**Hand-over note: nine-drawer dresser for a bedroom-furniture retailer**

The customer sells bedroom suites to families and lacks a wide dresser for folded clothes. They want nine drawers, with a grey-brown case and pale fronts, ready to use on delivery apart from tying it to the wall. Lamps, a mirror or a television will stand on it.

**Volume and price:** 5,000 a year, at no more than $260 ex works.

**Room and handling**
- At most 1,700 mm wide, 1,000 mm high and 550 mm deep, handles included.
- At most 100 kg empty, for two people with a trolley.

**Use**
- Every drawer takes folded clothes 330 × 330 mm, stacked 130 mm high, and carries 18 kg.
- Drawers open at least 250 mm, and a full one needs no more than 50 N.
- Jewellery up to 30 mm high needs a soft, flat space of 500 × 290 mm, out of sight when everything is shut.
- The top carries 120 kg.
- Buyers like to change handles, so shop-bought ones on the usual screw spacings must fit.

**Stability**

It goes into homes with small children, on hard floors and carpet, and is sold under ASTM F2057. Not tied to the wall, and with every drawer open that can be opened, it must:
- stand with its rear raised 11 mm, as on carpet, and 27.2 kg on the front of one empty drawer;
- stand on a level floor with those drawers full and a 44.5 N pull on a top handle.

For a child climbing on full drawers, it must also tie to a wall stud.

**Maker:** a sheet-board furniture shop. It has no laminating press or edge bander, and no fitters to trim joints by hand.

# The design

## What the brief really asks

I size each drawer for 200 N (20.4 kg) and the top for 1,335 N (136 kg), a little above the figures asked. Strength is the easier half. Open drawers carry weight forward of the feet, so stability governs the drawer travel, the plinth and how many drawers may open.

## Three by three, with a wide middle

Three rows at a 258 mm pitch give a height of 889 mm. A fourth at that pitch would make 1,147 mm, over the limit. The case is 1,543 mm wide. Its outer openings are 435 mm and its middle one 609 mm, because the jewellery needs a wide space.

| Choice | Alternative | Why it loses |
|---|---|---|
| Wide middle column | Three equal columns in 1,700 mm | (1,700 − 64)/3 − 50 for slides and tray walls = 495 mm clear; 500 needed |
| 295 mm travel | Full extension, 400 mm | Three full drawers put 61 kg × 0.206 m = 12.6 kg·m ahead of the feet; the case has about 10.9 to hold them |
| Interlocked drawers | Ballast at the rear | With nine full drawers out it needs about 35 kg, for 124 kg in all |
| Ball-bearing slides | Wooden runners | 0.3 × 240 N = 72 N to open; 50 allowed |
| Plinth set back 15 mm | Toe space of 60 mm | The child load falls to about 19 kg; 27.2 needed |
| Coated MDF | Faced particleboard; plywood or solid wood | The first needs an edge bander; the others strain the price |

## Keeping it on its feet

The front glides stand under the plinth's front board, which puts the tipping line 16.5 mm behind the top's front edge. I estimate the centre of mass at 204 mm back and 466 mm up.

- Shut: 88.5 kg × 0.1875 m = 16.6 kg·m.
- One drawer out in each column takes (4 + 4 + 5.3) kg × 0.295 m = 3.9, and the tray 0.4. That leaves 12.3 kg·m.
- Rear raised 11 mm: the tilt takes 1.1. A child's weight then acts 0.332 m ahead of the line, so it tips just above 33 kg (11.2/0.332), or at about 31 kg if the glides bear only at their centres.
- Level, with 20.4 kg in each open drawer: 12.3 − 3 × 20.4 × 0.101 = 6.1 kg·m, or 60 N·m. The top handle is 0.739 m up, so it tips at about 80 N.

These sums hold only if one drawer opens in each column. With all nine out and empty, about 14 kg on a front tips it even on a level floor.

Each column therefore has two steel bars standing on each other in a track, with 18 mm of room above. Each drawer carries a 16 mm high wedge strip. Opening a drawer lifts any bars above its strip by 13 mm and holds down those below, so at most 5 mm is left, too little for a second strip. The bars fall back by their own weight.

A strap bolted through the rear rail ties the case to a stud, for the child on full drawers.

## A case that holds the slides' spacing

The slides are 12.7 mm thick in a 13 mm space, so the uprights may not wander. Two sides and two partitions stand between top and bottom on 8 × 30 dowels. Three front rails are housed 3 mm deep over the partitions and so space them. A rear rail ties the uprights at the back, and a 3 mm back panel keeps the case square.

With all 1,335 N on the middle bay, the top bends at 1,335 × 624/8 = 104,000 N·mm. Over a section modulus of 451 × 15²/6 = 16,900 mm³ that is 6.2 MPa, against a strength of about 20 for MDF. Sag governs: the top alone would sink about 12 mm, more with time, and the tray clears the top rail by 8. What the rails save must be worked out before release.

Bearers in the plinth stand under the partitions. The plinth's ends are inboard of the sides, so the bottom carries a short overhang there.

## Drawers and the hidden tray

One pair of 405 × 170 × 12 mm sides serves all nine drawers. The smallest box is 385 × 385 mm inside and 154 mm deep. Six glued 6 mm dowels hold each front: 6 × π × 6 × 9 mm × 3 MPa is about 3 kN, far above any pull. The 4 mm bottoms slide into grooves, and the wide ones get a strip under the middle.

The tray runs on its own slides above the top middle box, behind that drawer's front. It travels 255 mm and stops 42 mm short of the open drawer's front, which leaves room for a hand.

## Handles

Each handle is a cored bar on two posts, at 96 or 224 mm centres, with 21.5 mm of finger room. M4 screws engage 12 mm. Separate bases keep undercuts out of the die.

## Pieces and how they are made

At 5,000 a year, router programs and drilling jigs pay, and so do casting dies for 45,000 handles in two lengths.

| Pieces | Material | Process | What it asks |
|---|---|---|---|
| Top, bottom, partitions | 15 mm MDF, coated | Routed, bored; partitions edge-bored in a jig | Blind dowel holes; relieved notch corners |
| Sides | 15 mm MDF, coated | Sawn, routed, edge-bored | Stock drill sizes |
| Rails, plinth boards, bearers | 15 mm MDF, coated | Sawn, bored; housed where they cross | One width per family |
| Fronts | 15 mm MDF, coated | Routed, bored, eased | Groove ends hidden behind the sides |
| Drawer sides, tray walls | 12 mm MDF, coated | Sawn, grooved; housed or rebated | Grooves at most half the thickness |
| Drawer backs and bottoms | 12 and 4 mm MDF, coated | Sawn, bored | Plain rectangles |
| Back, stiffeners, tray bottom | 3, 12 and 4 mm MDF, plain | Sawn; bored where screwed | Plain rectangles |
| Corner blocks | Pine | Crosscut, bored | Staggered screws |
| Handles, bases | Zinc, nickel-plated | Die-cast; handles drilled and tapped | 1° draft or more, even walls |
| Lining | Felt | Steel-rule die | Rounded corners |

Bought: slides (35 kg a pair), interlocks, strap kit, glides, dowels, screws, washers and T-nut.

## Order of assembly

1. Screw tracks and slide channels to the flat uprights.
2. Join partitions and rails, then press on the sides, bottom and top.
3. Build the plinth, screw it under, then fit the back and strap.
4. Build the drawers and tray. Push in the tray first, then the drawers.

Apart from the felt, which is glued to plain MDF, glue goes only on dowels and into cut grooves, housings, rebates and notches. Grooves and housings have 0.4 mm of play, which takes boards 0.2 mm off size without trimming by hand.

## Check against the brief

- **Size:** met; 1,543 × 480 × 889 mm with handles.
- **Mass:** met; 88.5 kg.
- **Clothes space:** met; 385 × 385 × 154 mm in the smallest drawer.
- **Travel:** met; 295 mm. The rear 108 mm of the clothes space stays under the top, the price of stability.
- **18 kg a drawer:** to be tested. A narrow bottom may sag about 7 mm at 200 N, and further under lasting load; if that proves too much, it needs the wide ones' strip.
- **120 kg on top:** not shown until the sag is worked out and tested; 6.2 MPa by the sum above.
- **50 N to open:** to be tested. It depends on the slides' detents, expected to let go at 10 to 40 N.
- **Jewellery:** met; 558 × 325 mm of felt with 42 mm of headroom, inside 34 mm walls that dip to 14 mm at the finger notch; hidden when shut.
- **Handle spacing:** met; 96 and 224 mm.
- **ASTM F2057, with 27.2 kg on a front and a 44.5 N pull:** 31 to 33 kg and about 80 N by the sums; to be tested. Both depend on the interlocks, whose hold against a pull on a second drawer is to be tested too. The standard's warning label isn't in the model yet.
- **Wall tie:** strap kit included. A 27.2 kg child on a full drawer asks (27.2 × 0.309 − 6.1)/0.43 = 5.4 kg, or 53 N, of it at rest; its hold in the rail under a climbing child is still to be proved by test.
- **Ready to use:** met; only the wall end of the strap is left to the buyer.
- **$260:** not costed; quotes for boards, coating, slides, interlocks and castings must settle it before release. Coated MDF, shared drawer sides and part-extension slides serve it.

Two more trade-offs: the glides show as a 4 mm gap under the plinth, and the die's core pins for the handle posts are slender, because shorter ones would leave the posts too thick to cast well.

design.py (build123d, millimetres) builds the pieces and their assembly, and ends with product, the parts list, where each made piece names the folder of its shop programs. Its other words: bodies: what moves as one, the first standing still; joins: how the copies of a body hold; joints: a tree, each at 0 in the pose drawn; stops: copies that meet at the end of a range; followers: pushed along until they touch; order: each copy with the way it comes from, and how far; show: about six seconds of the product at work; carries: the load of its use; yearly: how many are made in a year; spec: the ratings, loads, sizes and flows of such a product.

FILE: design.py
"""Nine-drawer two-tone dresser: a dowelled case on a recessed plinth, with interlocked drawers and a hidden tray.

Each board is drawn lying flat, with its working face at z = 0 and its body below.
"""
from math import radians, tan

from build123d import *


BOARD, EASE, CORNER_R = 15, 1, 2
WALL, FLOOR, BACK = 12, 4, 3  # drawer walls, drawer bottoms, case back
PLAY, ROUTED_R = 0.4, 4.5  # play of housings, for boards 0.2 off their size; radius of routed inside corners
HANDS = (1, -1)  # left and right: the way along x that an inner face looks
FLIP = Rot(0, 180, 0)

# Dowels, bores (diameter, depth) and countersunk holes (diameter, head)
DOWEL_L, GLUE_GAP = 30, 0.1
DOWEL_FACE, DOWEL_EDGE, BOX_DOWEL_FACE, BOX_DOWEL_EDGE = (8, 10), (8, 22), (6, 11), (6, 21)
EDGE_PILOT, FACE_PILOT, SLIDE_PILOT, BOX_PILOT, SMALL_PILOT = (2.8, 22), (2.8, 11), (2.5, 12), (2.5, 9), (2, 15)
CLEARANCE, SINK, SMALL_SINK = 4.5, (4.5, 8), (3.4, 6)

# Case
WIDTH, DEPTH, HEIGHT, OVERHANG, PLINTH_H = 1543, 451, 889, 2, 76
GLIDE_H, REAR = 4, DEPTH - 8  # floor glides; the top covers back and restraint
DECK, CEILING = GLIDE_H + PLINTH_H + BOARD, HEIGHT - BOARD
INSIDE_X, INSIDE_H = WIDTH / 2 - OVERHANG - BOARD, CEILING - DECK

# Fronts
NARROW, WIDE, FRONT_H, FRONT_Y = 430, 635, 250, 3
COLUMN_GAP, ROW_GAP, SILL_GAP = 4.5, 8, 3
COLUMN_X = (WIDE + NARROW) / 2 + COLUMN_GAP
ROWS = [SILL_GAP + row * (FRONT_H + ROW_GAP) for row in range(3)]  # lower edges, above the deck

# Partitions, rails and back
SETBACK = 2
INNER_Y = FRONT_Y + BOARD + SETBACK
PARTITION_X = 2 * COLUMN_X - INSIDE_X - BOARD / 2  # centres the outer openings on their fronts
UPRIGHTS = [-INSIDE_X - BOARD / 2, -PARTITION_X, PARTITION_X, INSIDE_X + BOARD / 2]
OPENING = {NARROW: INSIDE_X - PARTITION_X - BOARD / 2, WIDE: 2 * PARTITION_X - BOARD}
UPRIGHT_DOWELS, UPRIGHT_SCREWS, TOP_FIXINGS = (128, 384), (96, 352), (-672, -256, 256, 672)
RAIL_W, RAIL_DOWELS, RAIL_HOUSING, NOTCH_L = 60, (-16, 16), 3, 65
RAIL_Y, REAR_RAIL_Y, REAR_RAIL_Z = INNER_Y + RAIL_W / 2, REAR - BOARD / 2, INSIDE_H - RAIL_W / 2
RAIL_LEVELS = [z - ROW_GAP / 2 for z in ROWS[1:]] + [INSIDE_H - BOARD / 2]
RAIL_JOINTS = [(RAIL_Y + d, z) for z in RAIL_LEVELS for d in RAIL_DOWELS] + [(REAR_RAIL_Y, REAR_RAIL_Z + d) for d in RAIL_DOWELS]
BACK_W, BACK_H = WIDTH - 2 * (OVERHANG + EASE), INSIDE_H + BOARD - EASE
BACK_UP, BACK_ACROSS = (128, 384, 640), (-544, -160, 160, 544)
BACK_SCREWS = [(x, z) for x in UPRIGHTS for z in BACK_UP] + [(x, z) for x in BACK_ACROSS for z in (-BOARD / 2, REAR_RAIL_Z)]

# Plinth. The glides stand under its long boards, so that the tipping line is close to its face
PLINTH_L, PLINTH_Y, PLINTH_D, HOUSING = 1488, 15, 418, 5  # setback, depth and housings
PLINTH_SCREWS, GLIDE_HOLES, BLOCK, BLOCK_STAGGER = (-640, -192, 192, 640), (-672, -336, 336, 672), 30, 10
BEARERS = [-(PLINTH_L - BOARD) / 2, -PARTITION_X, PARTITION_X, (PLINTH_L - BOARD) / 2]
PLINTH_INSIDE = PLINTH_L - 2 * BOARD, PLINTH_D - 2 * BOARD
PLINTH_BOARDS = PLINTH_Y + BOARD / 2, PLINTH_Y + PLINTH_D - BOARD / 2
PLINTH_FIXINGS = [(x, y) for x in PLINTH_SCREWS for y in PLINTH_BOARDS]
BLOCK_X, BLOCK_Y = [(size - BLOCK) / 2 for size in PLINTH_INSIDE]
BLOCK_SCREWS = [Pos(BLOCK_STAGGER, 0), Pos(-BLOCK_STAGGER, BLOCK / 2, -BLOCK / 2) * Rot(-90, 0, 0)]

# Standard side-mounted ball-bearing slides, 35.6 x 12.7, in a space of 13; case holes at 36 on a 32 grid
SLIDE_L, TRAY_L, SLIDE_H, SLIDE_SPACE, STEEL = 400, 350, 35.6, 13, 1.5
TRAVEL = {SLIDE_L: 295, TRAY_L: 255}  # the shorter stroke leaves finger room behind the open drawer's front
CHANNEL_HOLES = {SLIDE_L: {1: (36, 164, 324), -1: (68, 196, 356)},  # staggered, so that screws miss each other in a partition
                 TRAY_L: {1: (36, 164, 260), -1: (68, 196, 292)}}
RUNNER_HOLES = {length: (51, length / 2, length - 51) for length in TRAVEL}

# Drawer boxes and jewellery tray
BOX_L, BOX_H, BOX_Z, BACK_Y, BOX_DOWELS = 405, 170, 12, 391, (42, 90, 138)
BOX_W = {front: opening - 2 * SLIDE_SPACE for front, opening in OPENING.items()}
GROOVE_W, GROOVE, LIP, DADO, FLOOR_GRIP = FLOOR + PLAY, 6, 12, 4, 5.5
FLOOR_SCREWS = {NARROW: (-64, 64), WIDE: (-160, 160)}
FRONT_DOWELS = {front: [(s * (box - WALL) / 2, BOX_Z + z) for s in HANDS for z in BOX_DOWELS] for front, box in BOX_W.items()}
STIFFENER_W = 50
SEAT_W, SEAT_H = STIFFENER_W + 10, LIP + FLOOR / 2  # the stiffener's housing in the front
TRAY_H, TRAY_LIP, TRAY_Z, FELT, FINGER_R, FINGER_DEPTH = 45, 6, ROWS[2] + BOX_Z + BOX_H + 10, 1, 60, 20
TRAY_INSIDE = (BOX_W[WIDE] - 2 * WALL, TRAY_L - 2 * WALL)
LINING = [size - 1 for size in TRAY_INSIDE]
SLIDE_LEVELS = [z + BOX_Z + BOX_H / 2 for z in ROWS] + [TRAY_Z + TRAY_H / 2]

# Wedge-bar interlock, one to a column. Two bars stand on each other in a track behind the left slides, each with a stud at either end.
# An open drawer's catch lies between the studs and has raised the bars above it, so that no second catch finds room
TRACK_Y, TRACK_W, TRACK_GROOVE, TRACK_END, TAB_L = 104, 15, 5, 8, 16
LOCK_BAR, LIFT, STUD_D, STUD_PLAY = (12, FRONT_H + ROW_GAP, 2), 18, 8, 3  # a catch may run STUD_PLAY high or low
CATCH_Z, CATCH_L, CATCH_H, CATCH_T, RAMP_L, NOSE, CATCH_HOLES = 45, 320, 16, 8, 24, 2, (128, 256, 384)
CATCH_LEVELS = [z + CATCH_Z for z in SLIDE_LEVELS[:3]]  # their lower edges
BAR_ROOM = 2 * LOCK_BAR[1] + LIFT
TRACK_Z, TRACK_L = CATCH_LEVELS[0] + BAR_ROOM / 2, BAR_ROOM + 2 * TRACK_END
TRACK_HOLES = [(TRACK_Y, TRACK_Z + end * (TRACK_L + TAB_L) / 2) for end in HANDS]
CATCH_SCREWS = [Pos(x, CATCH_Z + CATCH_H / 2, SLIDE_SPACE - CATCH_T) * FLIP for x in CATCH_HOLES]

# Tip restraint, bolted through the rear rail to an M5 T-nut, close to a partition
STRAP_X, STRAP_L, STRAP_HOLE, T_NUT_D = PARTITION_X - 32, 220, 5.5, 6.5

# Pulls, on the standard centres of 96 and 224, for M4 screws
CENTRES = {NARROW: 96, WIDE: 224}
BAR, BAR_END, BAR_R, GRIP_STEP, GRIP_IN, POST_D, PROJECTION = 9.5, 5, 1, 1, 16, 9, 32
BASE_D, RIM_H, DOME_H, BEAD_D, BASE_H = 24, 2, 4, 15, 6.5
DRAFT, SKIN, BASE_FLOOR, SOCKET_D, WASHER = 1, 2.5, 2, 9.4, 1
THREAD, TAP_HOLE, CORE_PIN = (4, 14), (3.3, 17), (3.1, 25)  # the screw engages 12
FINGER_ROOM = PROJECTION - BAR - GRIP_STEP
PARTING = FINGER_ROOM + BAR_R


def bore(size, places):
    with Locations(*places):
        Hole(size[0] / 2, size[1])


def countersink(size, places):
    with Locations(*places):
        CounterSinkHole(size[0] / 2, size[1] / 2, BLOCK, 90)


def trench(x, y, length, width, depth):
    """A groove, housing or rebate, centred on x, y."""
    with Locations((x, y)):
        Box(length, width, 2 * depth, mode=Mode.SUBTRACT)


def edge(x, y, outward, thickness=BOARD):
    """A place in the middle of a board's edge."""
    return Plane((x, y, -thickness / 2), z_dir=outward)


def make_board(length, width, thickness, centre=(0, 0)):
    with BuildPart() as board:
        with BuildSketch(), Locations(centre):
            Rectangle(length, width)
        extrude(amount=-thickness)
    return board.part


def make_deck(depth):
    """What top and bottom share: eased edges, and dowel holes for the uprights."""
    with BuildPart() as deck:
        with BuildSketch(), Locations((0, depth / 2)):
            RectangleRounded(WIDTH, depth, CORNER_R)
        extrude(amount=-BOARD)
        fillet(deck.edges().filter_by(Plane.XY), EASE)
        bore(DOWEL_FACE, [(x, y) for x in UPRIGHTS for y in UPRIGHT_DOWELS])
    return deck.part


def make_top():
    with BuildPart() as top:
        add(make_deck(DEPTH))
        bore(FACE_PILOT, [(x, RAIL_Y) for x in TOP_FIXINGS])
        bore(DOWEL_FACE, [(x, REAR_RAIL_Y) for x in TOP_FIXINGS])
    return top.part


def make_bottom():
    with BuildPart() as bottom:
        add(make_deck(REAR))
        countersink(SINK, PLINTH_FIXINGS)
        countersink(SINK, [Pos(x, y, -BOARD) * FLIP for x in UPRIGHTS for y in UPRIGHT_SCREWS])
        bore(SMALL_PILOT, [edge(x, REAR, (0, 1, 0)) for x in BACK_ACROSS])
    return bottom.part


def bore_upright(hand):
    bore(DOWEL_EDGE, [edge(hand * y, z, (0, way, 0)) for y in UPRIGHT_DOWELS for z, way in ((0, -1), (INSIDE_H, 1))])
    bore(EDGE_PILOT, [edge(hand * y, 0, (0, -1, 0)) for y in UPRIGHT_SCREWS])
    bore(SMALL_PILOT, [edge(hand * REAR, z, (hand, 0, 0)) for z in BACK_UP])


def make_track_groove():
    with BuildPart() as groove:
        with BuildSketch(), Locations((TRACK_Y, TRACK_Z)):
            RectangleRounded(TRACK_W + PLAY, TRACK_L + PLAY, ROUTED_R)
        extrude(amount=-TRACK_GROOVE)
    return groove.part


def make_side(hand):
    with BuildPart() as side:
        add(make_board(REAR - OVERHANG, INSIDE_H, BOARD, (hand * (OVERHANG + REAR) / 2, INSIDE_H / 2)))
        fillet(side.edges().filter_by(Axis.Y).sort_by(Axis.X, reverse=hand < 0)[:2], EASE)
        bore(DOWEL_FACE, [(hand * y, z) for y, z in RAIL_JOINTS])
        bore(SLIDE_PILOT, [(hand * (INNER_Y + y), z) for y in CHANNEL_HOLES[SLIDE_L][hand] for z in SLIDE_LEVELS[:3]])
        if hand > 0:
            add(make_track_groove(), mode=Mode.SUBTRACT)
            bore(SLIDE_PILOT, TRACK_HOLES)
        bore_upright(hand)
    return side.part


def make_partition():
    notch = BOARD - RAIL_HOUSING + PLAY
    with BuildPart() as partition:
        with BuildSketch():
            with Locations((INNER_Y, 0)):
                Rectangle(REAR - INNER_Y, INSIDE_H, align=Align.MIN)
            # The front rails lie on the floors of their notches and against the ends, whose corners are relieved
            with Locations([(INNER_Y + RAIL_W, z + (RAIL_HOUSING + PLAY) / 2) for z in RAIL_LEVELS]):
                Rectangle(RAIL_W, notch, align=(Align.MAX, Align.CENTER), mode=Mode.SUBTRACT)
                with Locations((-ROUTED_R, 0)):
                    SlotCenterToCenter(notch, 2 * ROUTED_R, rotation=90, mode=Mode.SUBTRACT)
            with Locations((REAR, INSIDE_H)):  # for the rear rail
                RectangleRounded(2 * BOARD, 2 * NOTCH_L, ROUTED_R, mode=Mode.SUBTRACT)
        extrude(amount=-BOARD)
        add(make_track_groove(), mode=Mode.SUBTRACT)
        for length, levels in ((SLIDE_L, SLIDE_LEVELS[:3]), (TRAY_L, SLIDE_LEVELS[3:])):
            bore((SLIDE_PILOT[0], BOARD), [(INNER_Y + y, z) for hand in HANDS for y in CHANNEL_HOLES[length][hand] for z in levels])
        bore(SLIDE_PILOT, TRACK_HOLES)
        bore(EDGE_PILOT, [edge(REAR - BOARD, REAR_RAIL_Z, (1, 0, 0))])
        bore_upright(1)
    return partition.part


def make_rail():
    with BuildPart() as rail:
        add(make_board(2 * INSIDE_X, RAIL_W, BOARD))
        bore(DOWEL_EDGE, [edge(end * INSIDE_X, y, (end, 0, 0)) for end in HANDS for y in RAIL_DOWELS])
    return rail.part


def make_tie_rail():
    """Its housings space the partitions."""
    with BuildPart() as rail:
        add(make_rail())
        for x in UPRIGHTS[1:3]:
            trench(x, 0, BOARD + PLAY, RAIL_W, RAIL_HOUSING)
    return rail.part


def make_top_rail():
    with BuildPart() as rail:
        add(make_tie_rail())
        countersink(SINK, [(x, 0) for x in TOP_FIXINGS])
    return rail.part


def make_rear_rail():
    with BuildPart() as rail:
        add(make_rail())
        bore((T_NUT_D, BOARD), [(STRAP_X, 0)])
        countersink(SINK, [(x, 0) for x in UPRIGHTS[1:3]])
        bore(SMALL_PILOT, [(x, 0) for x in BACK_ACROSS])
        bore(DOWEL_EDGE, [edge(x, RAIL_W / 2, (0, 1, 0)) for x in TOP_FIXINGS])
    return rail.part


def make_back():
    with BuildPart() as back:
        add(make_board(BACK_W, BACK_H, BACK, (0, INSIDE_H - BACK_H / 2)))
        bore((STRAP_HOLE, BACK), [(STRAP_X, REAR_RAIL_Z)])
        countersink(SMALL_SINK, BACK_SCREWS)
    return back.part


def make_plinth_board():
    with BuildPart() as board:
        add(make_board(PLINTH_L, PLINTH_H, BOARD))
        for x in BEARERS:
            trench(x, 0, BOARD + PLAY, PLINTH_H, HOUSING)
        bore(FACE_PILOT, [(end * BLOCK_X, end * BLOCK_STAGGER) for end in HANDS])
        bore(EDGE_PILOT, [edge(x, PLINTH_H / 2, (0, 1, 0)) for x in PLINTH_SCREWS])
        bore(SMALL_PILOT, [edge(x, -PLINTH_H / 2, (0, -1, 0)) for x in GLIDE_HOLES])
    return board.part


def make_plinth_bearer():
    with BuildPart() as bearer:
        add(make_board(PLINTH_D - 2 * (BOARD - HOUSING), PLINTH_H, BOARD))
        bore(FACE_PILOT, [(end * BLOCK_Y, end * BLOCK_STAGGER) for end in HANDS])
    return bearer.part


def make_corner_block():
    """Screwed to a plinth board and to an end bearer"""
    with BuildPart() as block:
        add(make_board(PLINTH_H, BLOCK, BLOCK))
        countersink(SINK, BLOCK_SCREWS)
    return block.part


def make_front(width):
    with BuildPart() as front:
        with BuildSketch(), Locations((0, FRONT_H / 2)):
            RectangleRounded(width, FRONT_H, CORNER_R)
        extrude(amount=-BOARD)
        fillet(front.edges().group_by(Axis.Z)[0], EASE)
        # The bottom's groove, which ends behind the sides; the stiffener's seat; dowel holes
        with BuildSketch():
            with Locations((0, BOX_Z + LIP + GROOVE_W / 2)):
                RectangleRounded(BOX_W[width] - GROOVE, GROOVE_W, CORNER_R)
            if width == WIDE:
                with Locations((0, BOX_Z + SEAT_H / 2)):
                    RectangleRounded(SEAT_W, SEAT_H, ROUTED_R)
        extrude(amount=-GROOVE, mode=Mode.SUBTRACT)
        bore(BOX_DOWEL_FACE, FRONT_DOWELS[width])
        bore((CLEARANCE, BOARD), [(s * CENTRES[width] / 2, FRONT_H / 2) for s in HANDS])
    return front.part


def make_drawer_side(hand):
    """With dowel holes for the front, a groove for the bottom and a housing for the back"""
    with BuildPart() as side:
        add(make_board(BOX_L, BOX_H, WALL, (hand * BOX_L / 2, BOX_H / 2)))
        trench(0, LIP + GROOVE_W / 2, 2 * BOX_L, GROOVE_W, GROOVE)
        trench(hand * BACK_Y, BOX_H / 2, WALL + PLAY, BOX_H, DADO)
        bore(BOX_DOWEL_EDGE, [edge(0, z, (-hand, 0, 0), WALL) for z in BOX_DOWELS])
        bore(BOX_PILOT, [Pos(hand * (SETBACK + y), BOX_H / 2, -WALL) * FLIP for y in RUNNER_HOLES[SLIDE_L]])
        if hand > 0:
            bore((SMALL_PILOT[0], BOX_PILOT[1]), [Pos(SETBACK + y, (BOX_H + CATCH_H) / 2 + CATCH_Z, -WALL) * FLIP for y in CATCH_HOLES])
    return side.part


def make_drawer_back(width):
    height = BOX_H - LIP - FLOOR
    with BuildPart() as back:
        add(make_board(BOX_W[width] - 2 * (WALL - DADO), height, WALL, (0, height / 2)))
        bore(SMALL_PILOT, [edge(x, 0, (0, -1, 0), WALL) for x in FLOOR_SCREWS[width]])
        if width == WIDE:
            bore(SMALL_PILOT, [edge(0, 0, (0, -1, 0), WALL)])
    return back.part


def make_drawer_bottom(width):
    with BuildPart() as bottom:
        add(make_board(BOX_W[width] - 2 * (WALL - FLOOR_GRIP), BOX_L + FLOOR_GRIP, FLOOR, (0, (BOX_L - FLOOR_GRIP) / 2)))
        countersink(SMALL_SINK, [(x, BACK_Y) for x in FLOOR_SCREWS[width]])
        if width == WIDE:
            bore((SMALL_SINK[0], FLOOR), [(0, BACK_Y)])
    return bottom.part


def make_stiffener():
    with BuildPart() as stiffener:
        add(make_board(STIFFENER_W, BOX_L + GROOVE, LIP, (0, (BOX_L - GROOVE) / 2)))
        countersink(SMALL_SINK, [(0, BACK_Y)])
    return stiffener.part


def make_tray_wall(length):
    with BuildPart() as wall:
        add(make_board(length, TRAY_H, WALL, (0, TRAY_H / 2)))
        trench(0, TRAY_LIP + GROOVE_W / 2, length, GROOVE_W, GROOVE)
    return wall.part


def make_tray_side():
    with BuildPart() as side:
        add(make_tray_wall(TRAY_L))
        for end in HANDS:
            trench(end * TRAY_L / 2, TRAY_H / 2, 2 * WALL, TRAY_H, GROOVE)
        bore(BOX_PILOT, [Pos(y - TRAY_L / 2, TRAY_H / 2, -WALL) * FLIP for y in RUNNER_HOLES[TRAY_L]])
    return side.part


def make_tray_back():
    return make_tray_wall(TRAY_INSIDE[0] + 2 * GROOVE)


def make_tray_front():
    with BuildPart() as front:
        add(make_tray_back())
        bore((2 * FINGER_R, WALL), [(0, TRAY_H - FINGER_DEPTH + FINGER_R)])
    return front.part


def make_tray_bottom():
    return make_board(*[size + 2 * FLOOR_GRIP for size in TRAY_INSIDE], FLOOR)


def make_lining():
    with BuildPart() as lining:
        with BuildSketch():
            RectangleRounded(*LINING, CORNER_R)
        extrude(amount=FELT)
    return lining.part


def make_pull_casting(width):
    """A square bar with a thicker grip, on two round posts; z = 0 is the drawer's face."""
    centres, behind = CENTRES[width], Plane.XY.offset(FINGER_ROOM)
    with BuildPart() as pull:
        for length, step in ((centres + 2 * BAR_END, 0), (centres - 2 * GRIP_IN, GRIP_STEP)):
            with BuildPart() as bar:
                with BuildSketch(behind):
                    RectangleRounded(length, BAR + 2 * step, 1.5 * BAR_R)
                extrude(amount=BAR + step, taper=DRAFT)
                fillet(bar.edges().filter_by(Plane.XY), BAR_R)
        with BuildSketch(Plane.XY.offset(PARTING)), GridLocations(centres, 0, 2, 1):
            Circle(POST_D / 2)
        extrude(amount=BASE_FLOOR - PARTING, taper=DRAFT)
        with BuildSketch(behind):  # cored from behind, with round lips
            SlotOverall(centres - POST_D - SKIN, BAR - 2 * SKIN)
        extrude(amount=BAR - SKIN, taper=3 * DRAFT, mode=Mode.SUBTRACT)
        fillet(pull.edges(Select.LAST).filter_by(Plane.XY), BAR_R)
        with BuildSketch(Plane.XY.offset(BASE_FLOOR)), GridLocations(centres, 0, 2, 1):
            Circle(CORE_PIN[0] / 2)
        extrude(amount=CORE_PIN[1], taper=DRAFT, mode=Mode.SUBTRACT)
    return pull.part


def make_pull(width):
    """The casting, drilled and tapped M4 from the feet of its posts"""
    with BuildPart() as pull:
        add(make_pull_casting(width))
        for size in (TAP_HOLE, THREAD):
            bore(size, [Pos(s * CENTRES[width] / 2, 0, BASE_FLOOR) * FLIP for s in HANDS])
    return pull.part


def make_pull_base():
    """A low dome with a bead round the socket of the post."""
    socket, slope = SOCKET_D / 2, tan(radians(4 * DRAFT))
    bead = (BEAD_D / 2 - socket) / 2
    neck = BASE_H - bead
    with BuildPart() as base:
        with BuildSketch(Plane.XZ) as half:
            with BuildLine():
                rim = Polyline((socket, neck), (socket - (neck - BASE_FLOOR) * slope, BASE_FLOOR), (CLEARANCE / 2 + BASE_FLOOR * slope, BASE_FLOOR),
                               (CLEARANCE / 2, 0), (BASE_D / 2, 0), (BASE_D / 2 - RIM_H * slope, RIM_H))
                dome = RadiusArc(rim @ 1, (BEAD_D / 2 + (neck - DOME_H) * slope, DOME_H), -BEAD_D / 2)
                collar = Line(dome @ 1, (BEAD_D / 2, neck))
                ThreePointArc(collar @ 1, (socket + bead, BASE_H), rim @ 0)
            make_face()
            fillet(half.vertices().sort_by_distance((socket, BASE_FLOOR))[0], 0.3)
        revolve(axis=Axis.Z)
    return base.part


# Bought parts
def make_channel(length):
    """The slide's case member, along x; z = 0 lies on the upright."""
    with BuildPart() as channel:
        with BuildSketch(Plane.YZ.shift_origin((0, 0, 5.5))):
            SlotOverall(SLIDE_H, 11)
            SlotOverall(SLIDE_H - 2 * STEEL, 11 - 2 * STEEL, mode=Mode.SUBTRACT)
            Rectangle(26, 11, align=(Align.CENTER, Align.MIN), mode=Mode.SUBTRACT)
        extrude(amount=length)
        with Locations((length - STEEL, 0), (length - TRAVEL[length] - 3 * STEEL, 0)):  # rear and front stops
            Box(STEEL, 12, 7.5, align=(Align.MIN, Align.CENTER, Align.MIN))
        bore((CLEARANCE, STEEL), [(x, 0, STEEL) for hand in HANDS for x in CHANNEL_HOLES[length][hand]])
    return channel.part

def make_runner(length):
    """The slide's drawer member. Its balls are ribs, its release lever a tab, and it fills the 0.3 of side space"""
    with BuildPart() as runner:
        with BuildSketch(Plane.YZ):
            with Locations((0, SLIDE_SPACE)):
                Rectangle(24, 8.5, align=(Align.CENTER, Align.MAX))
            with Locations((0, SLIDE_SPACE - STEEL)):
                Rectangle(24 - 2 * STEEL, 8.5, align=(Align.CENTER, Align.MAX), mode=Mode.SUBTRACT)
            with Locations((-14, 5.5), (14, 5.5)):
                Circle(2.25)
        extrude(amount=length - STEEL)
        with Locations((length - STEEL, 0, SLIDE_SPACE)):
            Box(STEEL, 12, 8, align=(Align.MAX, Align.CENTER, Align.MAX))
        bore((CLEARANCE, STEEL), [(x, 0, SLIDE_SPACE) for x in RUNNER_HOLES[length]])
    return runner.part


def make_track():
    """A C-section with closed ends, let in flush, and a tab at each end; z = 0 is the upright's face."""
    depth = TRACK_GROOVE - PLAY
    with BuildPart() as track:
        with BuildSketch():
            RectangleRounded(TRACK_W, TRACK_L, ROUTED_R)
        extrude(amount=-depth)
        with Locations((0, 0, -depth / 2)):
            Box(LOCK_BAR[0] + PLAY, BAR_ROOM, LOCK_BAR[2] + PLAY, mode=Mode.SUBTRACT)
        trench(0, 0, STUD_D + PLAY, BAR_ROOM, depth / 2)
        with BuildSketch(), Locations([(0, end * (BAR_ROOM + TRACK_END + TAB_L) / 2) for end in HANDS]):
            RectangleRounded(TRACK_W, TRACK_END + TAB_L, ROUTED_R)
        extrude(amount=STEEL)
        bore((CLEARANCE, STEEL), [(0, z - TRACK_Z, STEEL) for _, z in TRACK_HOLES])
    return track.part


def make_lock_bar():
    """It stands on y = 0; z = 0 is the upright's face."""
    middle = Plane((0, LOCK_BAR[1] / 2, (PLAY - TRACK_GROOVE) / 2))
    with BuildPart() as bar:
        with Locations(middle):
            Box(*LOCK_BAR)
        with BuildSketch(middle), GridLocations(0, LOCK_BAR[1] - STUD_D - 2 * STUD_PLAY, 1, 2):
            Circle(STUD_D / 2)
        extrude(amount=SLIDE_SPACE)
    return bar.part


def make_catch():
    """A wedge strip, drawn from the origin of its drawer's left slide; the rear ramp lets the drawer be put in."""
    start = TRACK_Y - INNER_Y + STUD_D / 2 + STUD_PLAY
    with BuildPart() as catch:
        with BuildSketch(Plane((start, CATCH_Z, SLIDE_SPACE))):
            Polygon((0, 0), (CATCH_L, 0), (CATCH_L, NOSE), (CATCH_L - RAMP_L, CATCH_H), (RAMP_L, CATCH_H), (0, NOSE), align=None)
        extrude(amount=-CATCH_T)
        countersink(SMALL_SINK, CATCH_SCREWS)
    return catch.part


def make_washer():
    with BuildPart() as washer:
        Cylinder(6, WASHER, align=(Align.CENTER, Align.CENTER, Align.MIN))
        Hole(2.15)
    return washer.part


def make_t_nut():
    """Its four prongs are left off"""
    with BuildPart() as nut:
        Cylinder(8.5, 1.2, align=(Align.CENTER, Align.CENTER, Align.MIN))
        Cylinder(T_NUT_D / 2, 8, align=(Align.CENTER, Align.CENTER, Align.MAX))
        Hole(2.5)
    return nut.part


def make_screw(d, length, pan=None, pointed=True):
    """Countersunk, or with a pan head (diameter, height)."""
    head = [(0, pan[1]), (pan[0] / 3, pan[1]), (pan[0] / 2, pan[1] / 2), (pan[0] / 2, 0), (d / 2, 0)] if pan else [(0, 0), (d, 0), (d / 2, -d / 2)]
    tip = [(d / 2, d - length), (0.15, -length)] if pointed else [(d / 2, -length)]
    with BuildPart() as screw:
        with BuildSketch(Plane.XZ):
            Polygon(*head, *tip, (0, -length), align=None)
        revolve(axis=Axis.Z)
    return screw.part


def make_dowel(face_hole):
    """z = 0 is the joint's face; the long end points up. Its flutes are drawn as a glue gap"""
    with BuildPart() as dowel:
        with Locations((0, 0, DOWEL_L / 2 + 1 - face_hole[1])):
            Cylinder((face_hole[0] - GLUE_GAP) / 2, DOWEL_L)
        chamfer(dowel.edges().filter_by(GeomType.CIRCLE), 1)
    return dowel.part


def make_glide():
    with BuildPart() as glide:
        Cylinder(7, GLIDE_H, align=(Align.CENTER, Align.CENTER, Align.MAX))
        fillet(glide.edges().sort_by(Axis.Z)[-1], 1)
        countersink((SMALL_SINK[0], SMALL_SINK[1] + 2), [(0, 0)])
    return glide.part


def make_restraint():
    """Webbing from the wall bracket through a cam buckle on the case bracket, hanging as shipped.

    Once the dresser is pushed to the wall, the tail is pulled up from above until the strap is taut.
    """
    with BuildPart() as strap:
        with BuildSketch():
            with Locations((0, -16)):
                RectangleRounded(26, 56, 5)
            with Locations((0, 8 - STRAP_L)):
                RectangleRounded(26, 40, 5)
        extrude(amount=STEEL)
        with Locations((0, -30)):
            Box(20, STRAP_L - 50, 1, align=(Align.CENTER, Align.MAX, Align.MIN))  # webbing
            Box(26, 24, 4.5, align=(Align.CENTER, Align.CENTER, Align.MIN))  # buckle
            with Locations((0, 0, 3)):
                Box(20, 150, 1, align=(Align.CENTER, Align.MAX, Align.MIN))  # tail
        bore((STRAP_HOLE, STEEL), [(0, 0, STEEL), (0, -STRAP_L, STEEL)])
    return strap.part


# Places
TO_REAR, TO_FRONT = Rot(-90, 0, 180), Rot(90, 0, 0)  # a board on edge, with its working face that way
DRAWERS = [(NARROW, x, z) for x in (-COLUMN_X, COLUMN_X) for z in ROWS] + [(WIDE, 0, z) for z in ROWS]
BAYS = [(width, x, DECK + z + BOX_Z + BOX_H / 2, SLIDE_L) for width, x, z in DRAWERS] + [(WIDE, 0, DECK + SLIDE_LEVELS[3], TRAY_L)]
SLIDES = [(hand, n, Plane((x - hand * OPENING[w] / 2, INNER_Y, z), (0, 1, 0), (hand, 0, 0)).location) for w, x, z, n in BAYS for hand in HANDS]
PLINTH, TRAY = Pos(0, PLINTH_Y + PLINTH_D / 2, GLIDE_H + PLINTH_H / 2), Pos(0, INNER_Y + TRAY_L / 2, DECK + TRAY_Z)
BLOCKS = [PLINTH * Plane((s * (BLOCK_X - BLOCK / 2), t * BLOCK_Y), (0, 0, -s * t), (-s, 0, 0)).location for s in (-1, 1) for t in (-1, 1)]
GLIDES = [Pos(x, y) * FLIP for x in GLIDE_HOLES for y in PLINTH_BOARDS]
BEHIND = Pos(0, REAR + BACK, DECK) * TO_REAR
STRAP = BEHIND * Pos(STRAP_X, REAR_RAIL_Z)
TRACKS = [Plane.YZ.offset(x + BOARD / 2).location * Pos(0, DECK) for x in UPRIGHTS[:3]]
CATCHES = [at for hand, length, at in SLIDES if hand > 0 and length == SLIDE_L]
# In a drawer, from the middle of its front's rear lower edge
BOTTOM_AT = Pos(0, 0, BOX_Z + LIP) * FLIP
BACK_AT = Pos(0, BACK_Y - WALL / 2, BOX_Z + LIP + FLOOR) * TO_FRONT
PULL_AT = Pos(0, -BOARD, FRONT_H / 2) * TO_FRONT


def facing(hand, x, y, z):
    """A board on edge that runs from front to rear, with its working face along x."""
    return Plane((x, y, z), (0, hand, 0), (hand, 0, 0)).location


def placed(piece, places):
    return [place * piece for place in places]


def drawers(place, size):
    """One place in each drawer of that size."""
    return [Pos(x, FRONT_Y + BOARD, DECK + z) * place for width, x, z in DRAWERS if width == size]


def all_drawers(places):
    """Places in all drawers, which depend on the front's width."""
    return [Pos(x, FRONT_Y + BOARD, DECK + z) * place for width, x, z in DRAWERS for place in places(width)]


def posts(y, turn):
    return all_drawers(lambda w: [Pos(s * CENTRES[w] / 2, y, FRONT_H / 2) * turn for s in HANDS])


if __name__ == "__main__":
    long_pan, short_pan = make_screw(3.5, 13, (6.6, 2.9)), make_screw(3.5, 9.5, (6.6, 2.9))
    assembly = Compound(children=[
        Pos(0, 0, DECK) * make_bottom(),  # Bottom-1
        Pos(0, 0, CEILING) * FLIP * make_top(),  # Top-1
        facing(1, -INSIDE_X, 0, DECK) * make_side(1),  # Left side-1
        facing(-1, INSIDE_X, 0, DECK) * make_side(-1),  # Right side-1
        *placed(make_partition(), [facing(1, x + BOARD / 2, 0, DECK) for x in UPRIGHTS[1:3]]),  # Partition
        *placed(make_tie_rail(), [Pos(0, RAIL_Y, DECK + z - BOARD / 2) * FLIP for z in RAIL_LEVELS[:2]]),  # Tie rail
        Pos(0, RAIL_Y, CEILING - BOARD) * FLIP * make_top_rail(),  # Top rail-1
        Pos(0, REAR, DECK + REAR_RAIL_Z) * TO_REAR * make_rear_rail(),  # Rear rail-1
        BEHIND * make_back(),  # Back-1
        PLINTH * Pos(0, -PLINTH_INSIDE[1] / 2) * TO_REAR * make_plinth_board(),  # Plinth board-1
        PLINTH * Pos(0, PLINTH_INSIDE[1] / 2) * TO_FRONT * make_plinth_board(),  # Plinth board-2
        *placed(make_plinth_bearer(), [PLINTH * facing(s, x + s * BOARD / 2, 0, 0) for x, s in zip(BEARERS, (1, 1, -1, -1))]),  # Plinth bearer
        *placed(make_corner_block(), BLOCKS),  # Corner block
        *placed(make_front(NARROW), drawers(TO_REAR, NARROW)),  # Narrow front
        *placed(make_front(WIDE), drawers(TO_REAR, WIDE)),  # Wide front
        *placed(make_drawer_side(1), all_drawers(lambda w: [facing(1, WALL - BOX_W[w] / 2, 0, BOX_Z)])),  # Left drawer side
        *placed(make_drawer_side(-1), all_drawers(lambda w: [facing(-1, BOX_W[w] / 2 - WALL, 0, BOX_Z)])),  # Right drawer side
        *placed(make_drawer_back(NARROW), drawers(BACK_AT, NARROW)),  # Narrow drawer back
        *placed(make_drawer_back(WIDE), drawers(BACK_AT, WIDE)),  # Wide drawer back
        *placed(make_drawer_bottom(NARROW), drawers(BOTTOM_AT, NARROW)),  # Narrow drawer bottom
        *placed(make_drawer_bottom(WIDE), drawers(BOTTOM_AT, WIDE)),  # Wide drawer bottom
        *placed(make_stiffener(), drawers(Pos(0, 0, BOX_Z) * FLIP, WIDE)),  # Stiffener
        *placed(make_pull(NARROW), drawers(PULL_AT, NARROW)),  # Narrow pull
        *placed(make_pull(WIDE), drawers(PULL_AT, WIDE)),  # Wide pull
        *placed(make_pull_base(), posts(-BOARD, TO_FRONT)),  # Pull base
        *placed(make_tray_side(), [TRAY * facing(hand, -hand * TRAY_INSIDE[0] / 2, 0, 0) for hand in HANDS]),  # Tray side
        TRAY * Pos(0, -TRAY_INSIDE[1] / 2) * TO_REAR * make_tray_front(),  # Tray front-1
        TRAY * Pos(0, TRAY_INSIDE[1] / 2) * TO_FRONT * make_tray_back(),  # Tray back-1
        TRAY * Pos(0, 0, TRAY_LIP + FLOOR) * make_tray_bottom(),  # Tray bottom-1
        TRAY * Pos(0, 0, TRAY_LIP + FLOOR) * make_lining(),  # Lining-1
        *placed(make_channel(SLIDE_L), [at for *_, at in SLIDES[:-2]]),  # Slide channel
        *placed(make_runner(SLIDE_L), [at for *_, at in SLIDES[:-2]]),  # Slide runner
        *placed(make_channel(TRAY_L), [at for *_, at in SLIDES[-2:]]),  # Tray channel
        *placed(make_runner(TRAY_L), [at for *_, at in SLIDES[-2:]]),  # Tray runner
        *placed(make_track(), [at * Pos(TRACK_Y, TRACK_Z) for at in TRACKS]),  # Interlock track
        *placed(make_lock_bar(), [at * Pos(TRACK_Y, CATCH_LEVELS[0]) for at in TRACKS]),  # Lower lock bar
        *placed(make_lock_bar(), [at * Pos(TRACK_Y, CATCH_LEVELS[1]) for at in TRACKS]),  # Upper lock bar
        *placed(make_catch(), CATCHES),  # Interlock catch
        *placed(long_pan, [at * Pos(x, 0, STEEL) for hand, length, at in SLIDES for x in CHANNEL_HOLES[length][hand]]),  # Channel screw
        *placed(long_pan, [at * Pos(y, z, STEEL) for at in TRACKS for y, z in TRACK_HOLES]),  # Channel screw
        *placed(short_pan, [at * Pos(x, 0, SLIDE_SPACE - STEEL) * FLIP for _, length, at in SLIDES for x in RUNNER_HOLES[length]]),  # Runner screw
        *placed(make_washer(), posts(0, TO_REAR)),  # Washer
        *placed(make_screw(4, 30, (8, 3.1), pointed=False), posts(WASHER, TO_REAR)),  # Pull screw
        *placed(make_dowel(DOWEL_FACE), [Pos(x, y, DECK) for x in UPRIGHTS for y in UPRIGHT_DOWELS]),  # Dowel
        *placed(make_dowel(DOWEL_FACE), [Pos(x, y, CEILING) * FLIP for x in UPRIGHTS for y in UPRIGHT_DOWELS]),  # Dowel
        *placed(make_dowel(DOWEL_FACE), [facing(hand, -hand * INSIDE_X, y, DECK + z) for hand in HANDS for y, z in RAIL_JOINTS]),  # Dowel
        *placed(make_dowel(DOWEL_FACE), [Pos(x, REAR_RAIL_Y, CEILING) * FLIP for x in TOP_FIXINGS]),  # Dowel
        *placed(make_dowel(BOX_DOWEL_FACE), all_drawers(lambda w: [TO_REAR * Pos(x, z) for x, z in FRONT_DOWELS[w]])),  # Drawer dowel
        *placed(make_screw(4, 35), [Pos(x, y, DECK - BOARD) * FLIP for x in UPRIGHTS for y in UPRIGHT_SCREWS]),  # Case screw
        *placed(make_screw(4, 35), [Pos(x, y, DECK) for x, y in PLINTH_FIXINGS]),  # Case screw
        *placed(make_screw(4, 35), [Pos(x, REAR, DECK + REAR_RAIL_Z) * TO_REAR for x in UPRIGHTS[1:3]]),  # Case screw
        *placed(make_screw(4, 25), [Pos(x, RAIL_Y, CEILING - BOARD) * FLIP for x in TOP_FIXINGS]),  # Top screw
        *placed(make_screw(4, 40), [block * place for block in BLOCKS for place in BLOCK_SCREWS]),  # Block screw
        *placed(make_screw(3, 30), drawers(Pos(0, BACK_Y, BOX_Z) * FLIP, WIDE)),  # Stiffener screw
        *placed(make_screw(3, 16), [place * Pos(0, 0, -1) for place in GLIDES]),  # Small screw
        *placed(make_screw(3, 16), [BEHIND * Pos(x, z) for x, z in BACK_SCREWS]),  # Small screw
        *placed(make_screw(3, 16), all_drawers(lambda w: [BOTTOM_AT * Pos(x, BACK_Y) for x in FLOOR_SCREWS[w]])),  # Small screw
        *placed(make_screw(3, 16), [catch * place for catch in CATCHES for place in CATCH_SCREWS]),  # Small screw
        *placed(make_glide(), GLIDES),  # Glide
        STRAP * Pos(0, 0, -BACK - BOARD) * FLIP * make_t_nut(),  # T-nut-1
        STRAP * make_restraint(),  # Restraint-1
        STRAP * Pos(0, 0, STEEL) * make_screw(5, 20, (9.5, 2.75), pointed=False),  # Restraint screw-1
    ])


def run(name, count, k=0, after=0):
    """The names of the k-th run of count copies."""
    return [f"{name}-{after + k * count + i + 1}" for i in range(count)]


def put(copies, way, travel=50):
    return {"put": copies, "from": way, "travel": travel}


def glued(piece, others):
    return [[piece, other, "glue"] for other in others]


def made(material, finish, *names):
    return {name: {"folder": name.lower().replace(" ", "_"), "material": material, "finish": finish} for name in names}


UP, DOWN, LEFT, RIGHT, FORE, AFT = [0, 0, 1], [0, 0, -1], [-1, 0, 0], [1, 0, 0], [0, -1, 0], [0, 1, 0]
UPRIGHT_NAMES = ["Left side-1", "Partition-1", "Partition-2", "Right side-1"]
RAILS = ["Tie rail-1", "Tie rail-2", "Top rail-1", "Rear rail-1"]
BOXES = [f"{column} {row}" for column in ("left", "right", "middle") for row in ("low", "mid", "top")] + ["tray"]
CHANNELS, RUNNERS = (run(f"Slide {member}", 18) + run(f"Tray {member}", 2) for member in ("channel", "runner"))
SLIDE = {length: f"ball-bearing drawer slide {length} x 35.6 x 12.7, travel {travel}, 35 kg a pair, with hold-in detent and release lever"
         for length, travel in TRAVEL.items()}
INTERLOCK = "wedge-bar anti-tip interlock for three drawers"
joins, order, bodies = [], [], {"case": []}
joints = [{"name": name, "type": "slide", "on": "case", "moves": name, "at": [x, INNER_Y, z], "axis": FORE, "range": [0, TRAVEL[length]],
           **({"after": {"middle top": TRAVEL[SLIDE_L]}} if name == "tray" else {})} for name, (_, x, z, length) in zip(BOXES, BAYS)]
stops = [{"joint": joint["name"], "at": at, "between": [RUNNERS[2 * k], CHANNELS[2 * k]]} for k, joint in enumerate(joints) for at in joint["range"]]

# The interlock's bars ride on the catches, and fall back by their weight
followers, lifted = [], {}
for n, column in enumerate(("left", "middle", "right")):
    bars, track = [f"Lower lock bar-{n + 1}", f"Upper lock bar-{n + 1}"], f"Interlock track-{n + 1}"
    for k, row in enumerate(("low", "mid")):
        drawer = f"{column} {row}"
        name = f"{drawer} bar"
        bodies[name], lifted[drawer] = [bars[k]], bars[k:]
        joints.append({"name": name, "type": "slide", "on": "case", "moves": name, "at": [UPRIGHTS[n], TRACK_Y, DECK + CATCH_LEVELS[k]], "axis": UP, "range": [0, LIFT]})
        followers.append({"joint": name, "between": [bars[k], f"Interlock catch-{BOXES.index(drawer) + 1}", bars[0] if k else track], "toward": -1})

# Interlock tracks and channels go on the flat uprights
for n, (upright, x) in enumerate(zip(UPRIGHT_NAMES, UPRIGHTS)):
    steps = [{"put": [upright]}]
    if n < len(TRACKS):
        steps += [put([f"{piece}-{n + 1}" for piece in ("Interlock track", "Lower lock bar", "Upper lock bar")], RIGHT),
                  put(run("Channel screw", 2, n, after=3 * len(SLIDES)), RIGHT)]
    for hand in HANDS:
        if own := [k for k, (h, _, place) in enumerate(SLIDES) if h == hand and abs(place.position.X - x) < BOARD]:
            steps += [put([CHANNELS[k] for k in own], [hand, 0, 0]), put([screw for k in own for screw in run("Channel screw", 3, k)], [hand, 0, 0])]
    order.append({"group": upright, "steps": steps})

# Partitions and rails, then sides, bottom and top on their dowels. Glue goes only on dowels and into housings and grooves, never on a faced side
order += [{"put": ["@Partition-1"]}, put(RAILS[:3], FORE, 80), put(["@Partition-2"], AFT, 80), put(RAILS[3:], AFT),
          put(run("Case screw", 2, after=16), AFT), put(["T-nut-1"], FORE, 20), put(run("Dowel", 4, after=32), UP)]
joins += [["T-nut-1", "Rear rail-1", "press"]]  # hammered in, on its prongs
joins += glued("Partition-1", RAILS[:3]) + glued("Partition-2", RAILS[:3])
joins += glued("Top-1", run("Dowel", 4, after=32)) + glued("Rear rail-1", run("Dowel", 4, after=32))
for k, panel, way, mates in ((2, "Left side-1", LEFT, RAILS), (3, "Right side-1", RIGHT, RAILS),
                             (0, "Bottom-1", DOWN, UPRIGHT_NAMES), (1, "Top-1", UP, UPRIGHT_NAMES)):
    order += [put(run("Dowel", 8, k), way), put(["@" + panel if panel in UPRIGHT_NAMES else panel], way)]
    for i, dowel in enumerate(run("Dowel", 8, k)):
        joins += glued(dowel, [panel, mates[i // 2]])
order += [put(run("Case screw", 8), DOWN), put(run("Top screw", 4), DOWN)]

# Plinth, back, and the case end of the restraint
bearers, screws = run("Plinth bearer", 4), run("Block screw", 8)
joins += glued("Plinth board-1", bearers) + glued("Plinth board-2", bearers)
order += [{"group": "plinth", "steps": [{"put": ["Plinth board-1"]}, put(bearers, AFT), put(["Plinth board-2"], AFT), put(run("Corner block", 4), UP, 90),
                                        put(screws[0:4:2], RIGHT), put(screws[4::2], LEFT), put(screws[1::4], AFT), put(screws[3::4], FORE),
                                        put(run("Glide", 8), DOWN), put(run("Small screw", 8), DOWN)]},
          put(["@plinth"], DOWN), put(run("Case screw", 8, 1), UP), put(["Back-1"], AFT),
          put(run("Small screw", len(BACK_SCREWS), after=8), AFT), put(["Restraint-1"], AFT), put(["Restraint screw-1"], AFT)]

# The tray, then the drawers. Each runner's lever springs past its stop as the box goes in
for k, name in reversed(list(enumerate(BOXES))):
    if name == "tray":
        ends, sides = ["Tray front-1", "Tray back-1"], run("Tray side", 2)
        steps = [{"put": ends[:1]}, put(["Tray bottom-1"], AFT), put(ends[1:], AFT), put(sides[:1], LEFT), put(sides[1:], RIGHT), put(["Lining-1"], UP)]
        joins += glued(sides[0], ends) + glued(sides[1], ends) + glued("Tray bottom-1", ends + sides + ["Lining-1"])
    else:
        size, n = ("Narrow", k + 1) if k < 6 else ("Wide", k - 5)
        front, back, bottom, pull = (f"{size} {piece}-{n}" for piece in ("front", "drawer back", "drawer bottom", "pull"))
        sides, dowels = [f"Left drawer side-{k + 1}", f"Right drawer side-{k + 1}"], run("Drawer dowel", 6, k)
        steps = [{"put": [front]}, put(dowels, AFT), put(sides, AFT), put([back], UP, 170), put([bottom], AFT, 420),
                 put(run("Small screw", 2, k, after=8 + len(BACK_SCREWS)), DOWN),
                 put(run("Pull base", 2, k), FORE), put([pull], FORE), put(run("Washer", 2, k), AFT), put(run("Pull screw", 2, k), AFT),
                 put(run("Interlock catch", 1, k), LEFT), put(run("Small screw", 3, k, after=8 + len(BACK_SCREWS) + 2 * len(DRAWERS)), LEFT)]
        joins += glued(front, dowels) + glued(sides[0], dowels[:3]) + glued(sides[1], dowels[3:]) + glued(back, sides) + glued(bottom, [front] + sides)
        if size == "Wide":
            steps += [put([f"Stiffener-{n}"], AFT, 420), put([f"Stiffener screw-{n}"], DOWN)]
            joins += glued(f"Stiffener-{n}", [front])
    for slide, way in ((2 * k, LEFT), (2 * k + 1, RIGHT)):
        steps += [put([RUNNERS[slide]], way), put(run("Runner screw", 3, slide), way)]
    bodies[name] = [copy for step in steps for copy in step["put"]]
    aside = {"aside": {bar: [0, 0, CATCH_H - STUD_PLAY] for bar in lifted[name]}} if name in lifted else {}
    order += [{"group": name, "steps": steps}, put(["@" + name], FORE, 430) | aside]

product = {
    "name": "Nine-drawer two-tone dresser",
    "yearly": 5000,
    "pieces": {
        **made("MDF", "#6a6251 paint", "Top", "Bottom", "Left side", "Right side", "Partition", "Plinth board", "Plinth bearer"),
        **made("MDF", "#2a2622 paint", "Tie rail", "Top rail", "Rear rail"),
        **made("MDF", "#cbc4ba paint", "Narrow front", "Wide front", "Left drawer side", "Right drawer side", "Narrow drawer back", "Wide drawer back",
               "Narrow drawer bottom", "Wide drawer bottom", "Tray side", "Tray front", "Tray back"),
        **made("MDF", "MDF", "Back", "Stiffener", "Tray bottom"),
        **made("zinc", "#57534a nickel", "Narrow pull", "Wide pull", "Pull base"),  # darkened and lacquered to antique nickel
        **made("pine", "pine", "Corner block"),
        **made("felt", "black felt", "Lining"),
        "Slide channel": {"bought": SLIDE[SLIDE_L], "material": "steel DC01", "finish": "zinc steel", "grams": 220},
        "Slide runner": {"bought": SLIDE[SLIDE_L], "material": "steel DC01", "finish": "zinc steel", "grams": 180},
        "Tray channel": {"bought": SLIDE[TRAY_L], "material": "steel DC01", "finish": "zinc steel", "grams": 195},
        "Tray runner": {"bought": SLIDE[TRAY_L], "material": "steel DC01", "finish": "zinc steel", "grams": 160},
        "Interlock track": {"bought": INTERLOCK, "material": "aluminium 6063-T6", "finish": "aluminium"},
        "Lower lock bar": {"bought": INTERLOCK, "material": "steel C45", "finish": "zinc steel"},
        "Upper lock bar": {"bought": INTERLOCK, "material": "steel C45", "finish": "zinc steel"},
        "Interlock catch": {"bought": "drawer wedge 320 x 16 x 8 of the anti-tip interlock", "material": "acetal (POM)", "finish": "black plastic"},
        "Channel screw": {"bought": "TAPPING 3.5x13"},  # a pan-head chipboard screw of this size
        "Runner screw": {"bought": "TAPPING 3.5x9.5"},  # likewise
        "Pull screw": {"bought": "ISO7045 M4x30"},
        "Washer": {"bought": "large washer ISO 7093, 4.3 x 12 x 1", "material": "steel DC01", "finish": "zinc steel"},
        "Case screw": {"bought": "WOOD 4x35"},
        "Top screw": {"bought": "WOOD 4x25"},
        "Block screw": {"bought": "WOOD 4x40"},
        "Stiffener screw": {"bought": "WOOD 3x30"},
        "Small screw": {"bought": "WOOD 3x16"},
        "Restraint screw": {"bought": "ISO7380 M5x20"},
        "T-nut": {"bought": "four-prong T-nut M5 x 8", "material": "steel DC01", "finish": "zinc steel",
                  "threads": [{"male": False, "d": 5, "pitch": 0.8, "from": [0, 0, 1.2], "to": [0, 0, -8]}]},
        "Dowel": {"bought": "fluted beech dowel 8 x 30", "material": "beech", "finish": "beech"},
        "Drawer dowel": {"bought": "fluted beech dowel 6 x 30", "material": "beech", "finish": "beech"},
        "Glide": {"bought": "screw-on floor glide 14 x 4", "material": "PA6", "finish": "black plastic"},
        "Restraint": {"bought": "anti-tip kit to ASTM F3096: adjustable 20 mm strap with cam buckle, two steel brackets, stud screw 5 x 60",
                      "material": "PA6", "finish": "black plastic", "grams": 45}},
    "bodies": bodies,
    "joins": joins,
    "joints": joints,  # the slides' detents hold the boxes shut, and their levers let them out past the stop
    "stops": stops,
    "followers": followers,
    "order": order,
    "show": [{"move": {"left mid": 250, "right low": TRAVEL[SLIDE_L]}, "seconds": 1.2},
             {"move": {"left mid": 0, "right low": 0, "middle top": TRAVEL[SLIDE_L]}, "seconds": 1.4},
             {"move": {"tray": TRAVEL[TRAY_L]}, "seconds": 1.2}, {"move": {"tray": 0}, "seconds": 1}, {"move": {"middle top": 0}, "seconds": 1.2}],
    "carries": [{"on": ["Top-1"], "newtons": 1335},  # 136 kg
                {"on": ["Wide drawer bottom-2"], "newtons": 200}, {"on": ["Narrow drawer bottom-3"], "newtons": 200}],  # 20.4 kg a drawer
    "spec": {"size": [WIDTH, DEPTH + PROJECTION - FRONT_Y, HEIGHT], "grams": 88500},
}
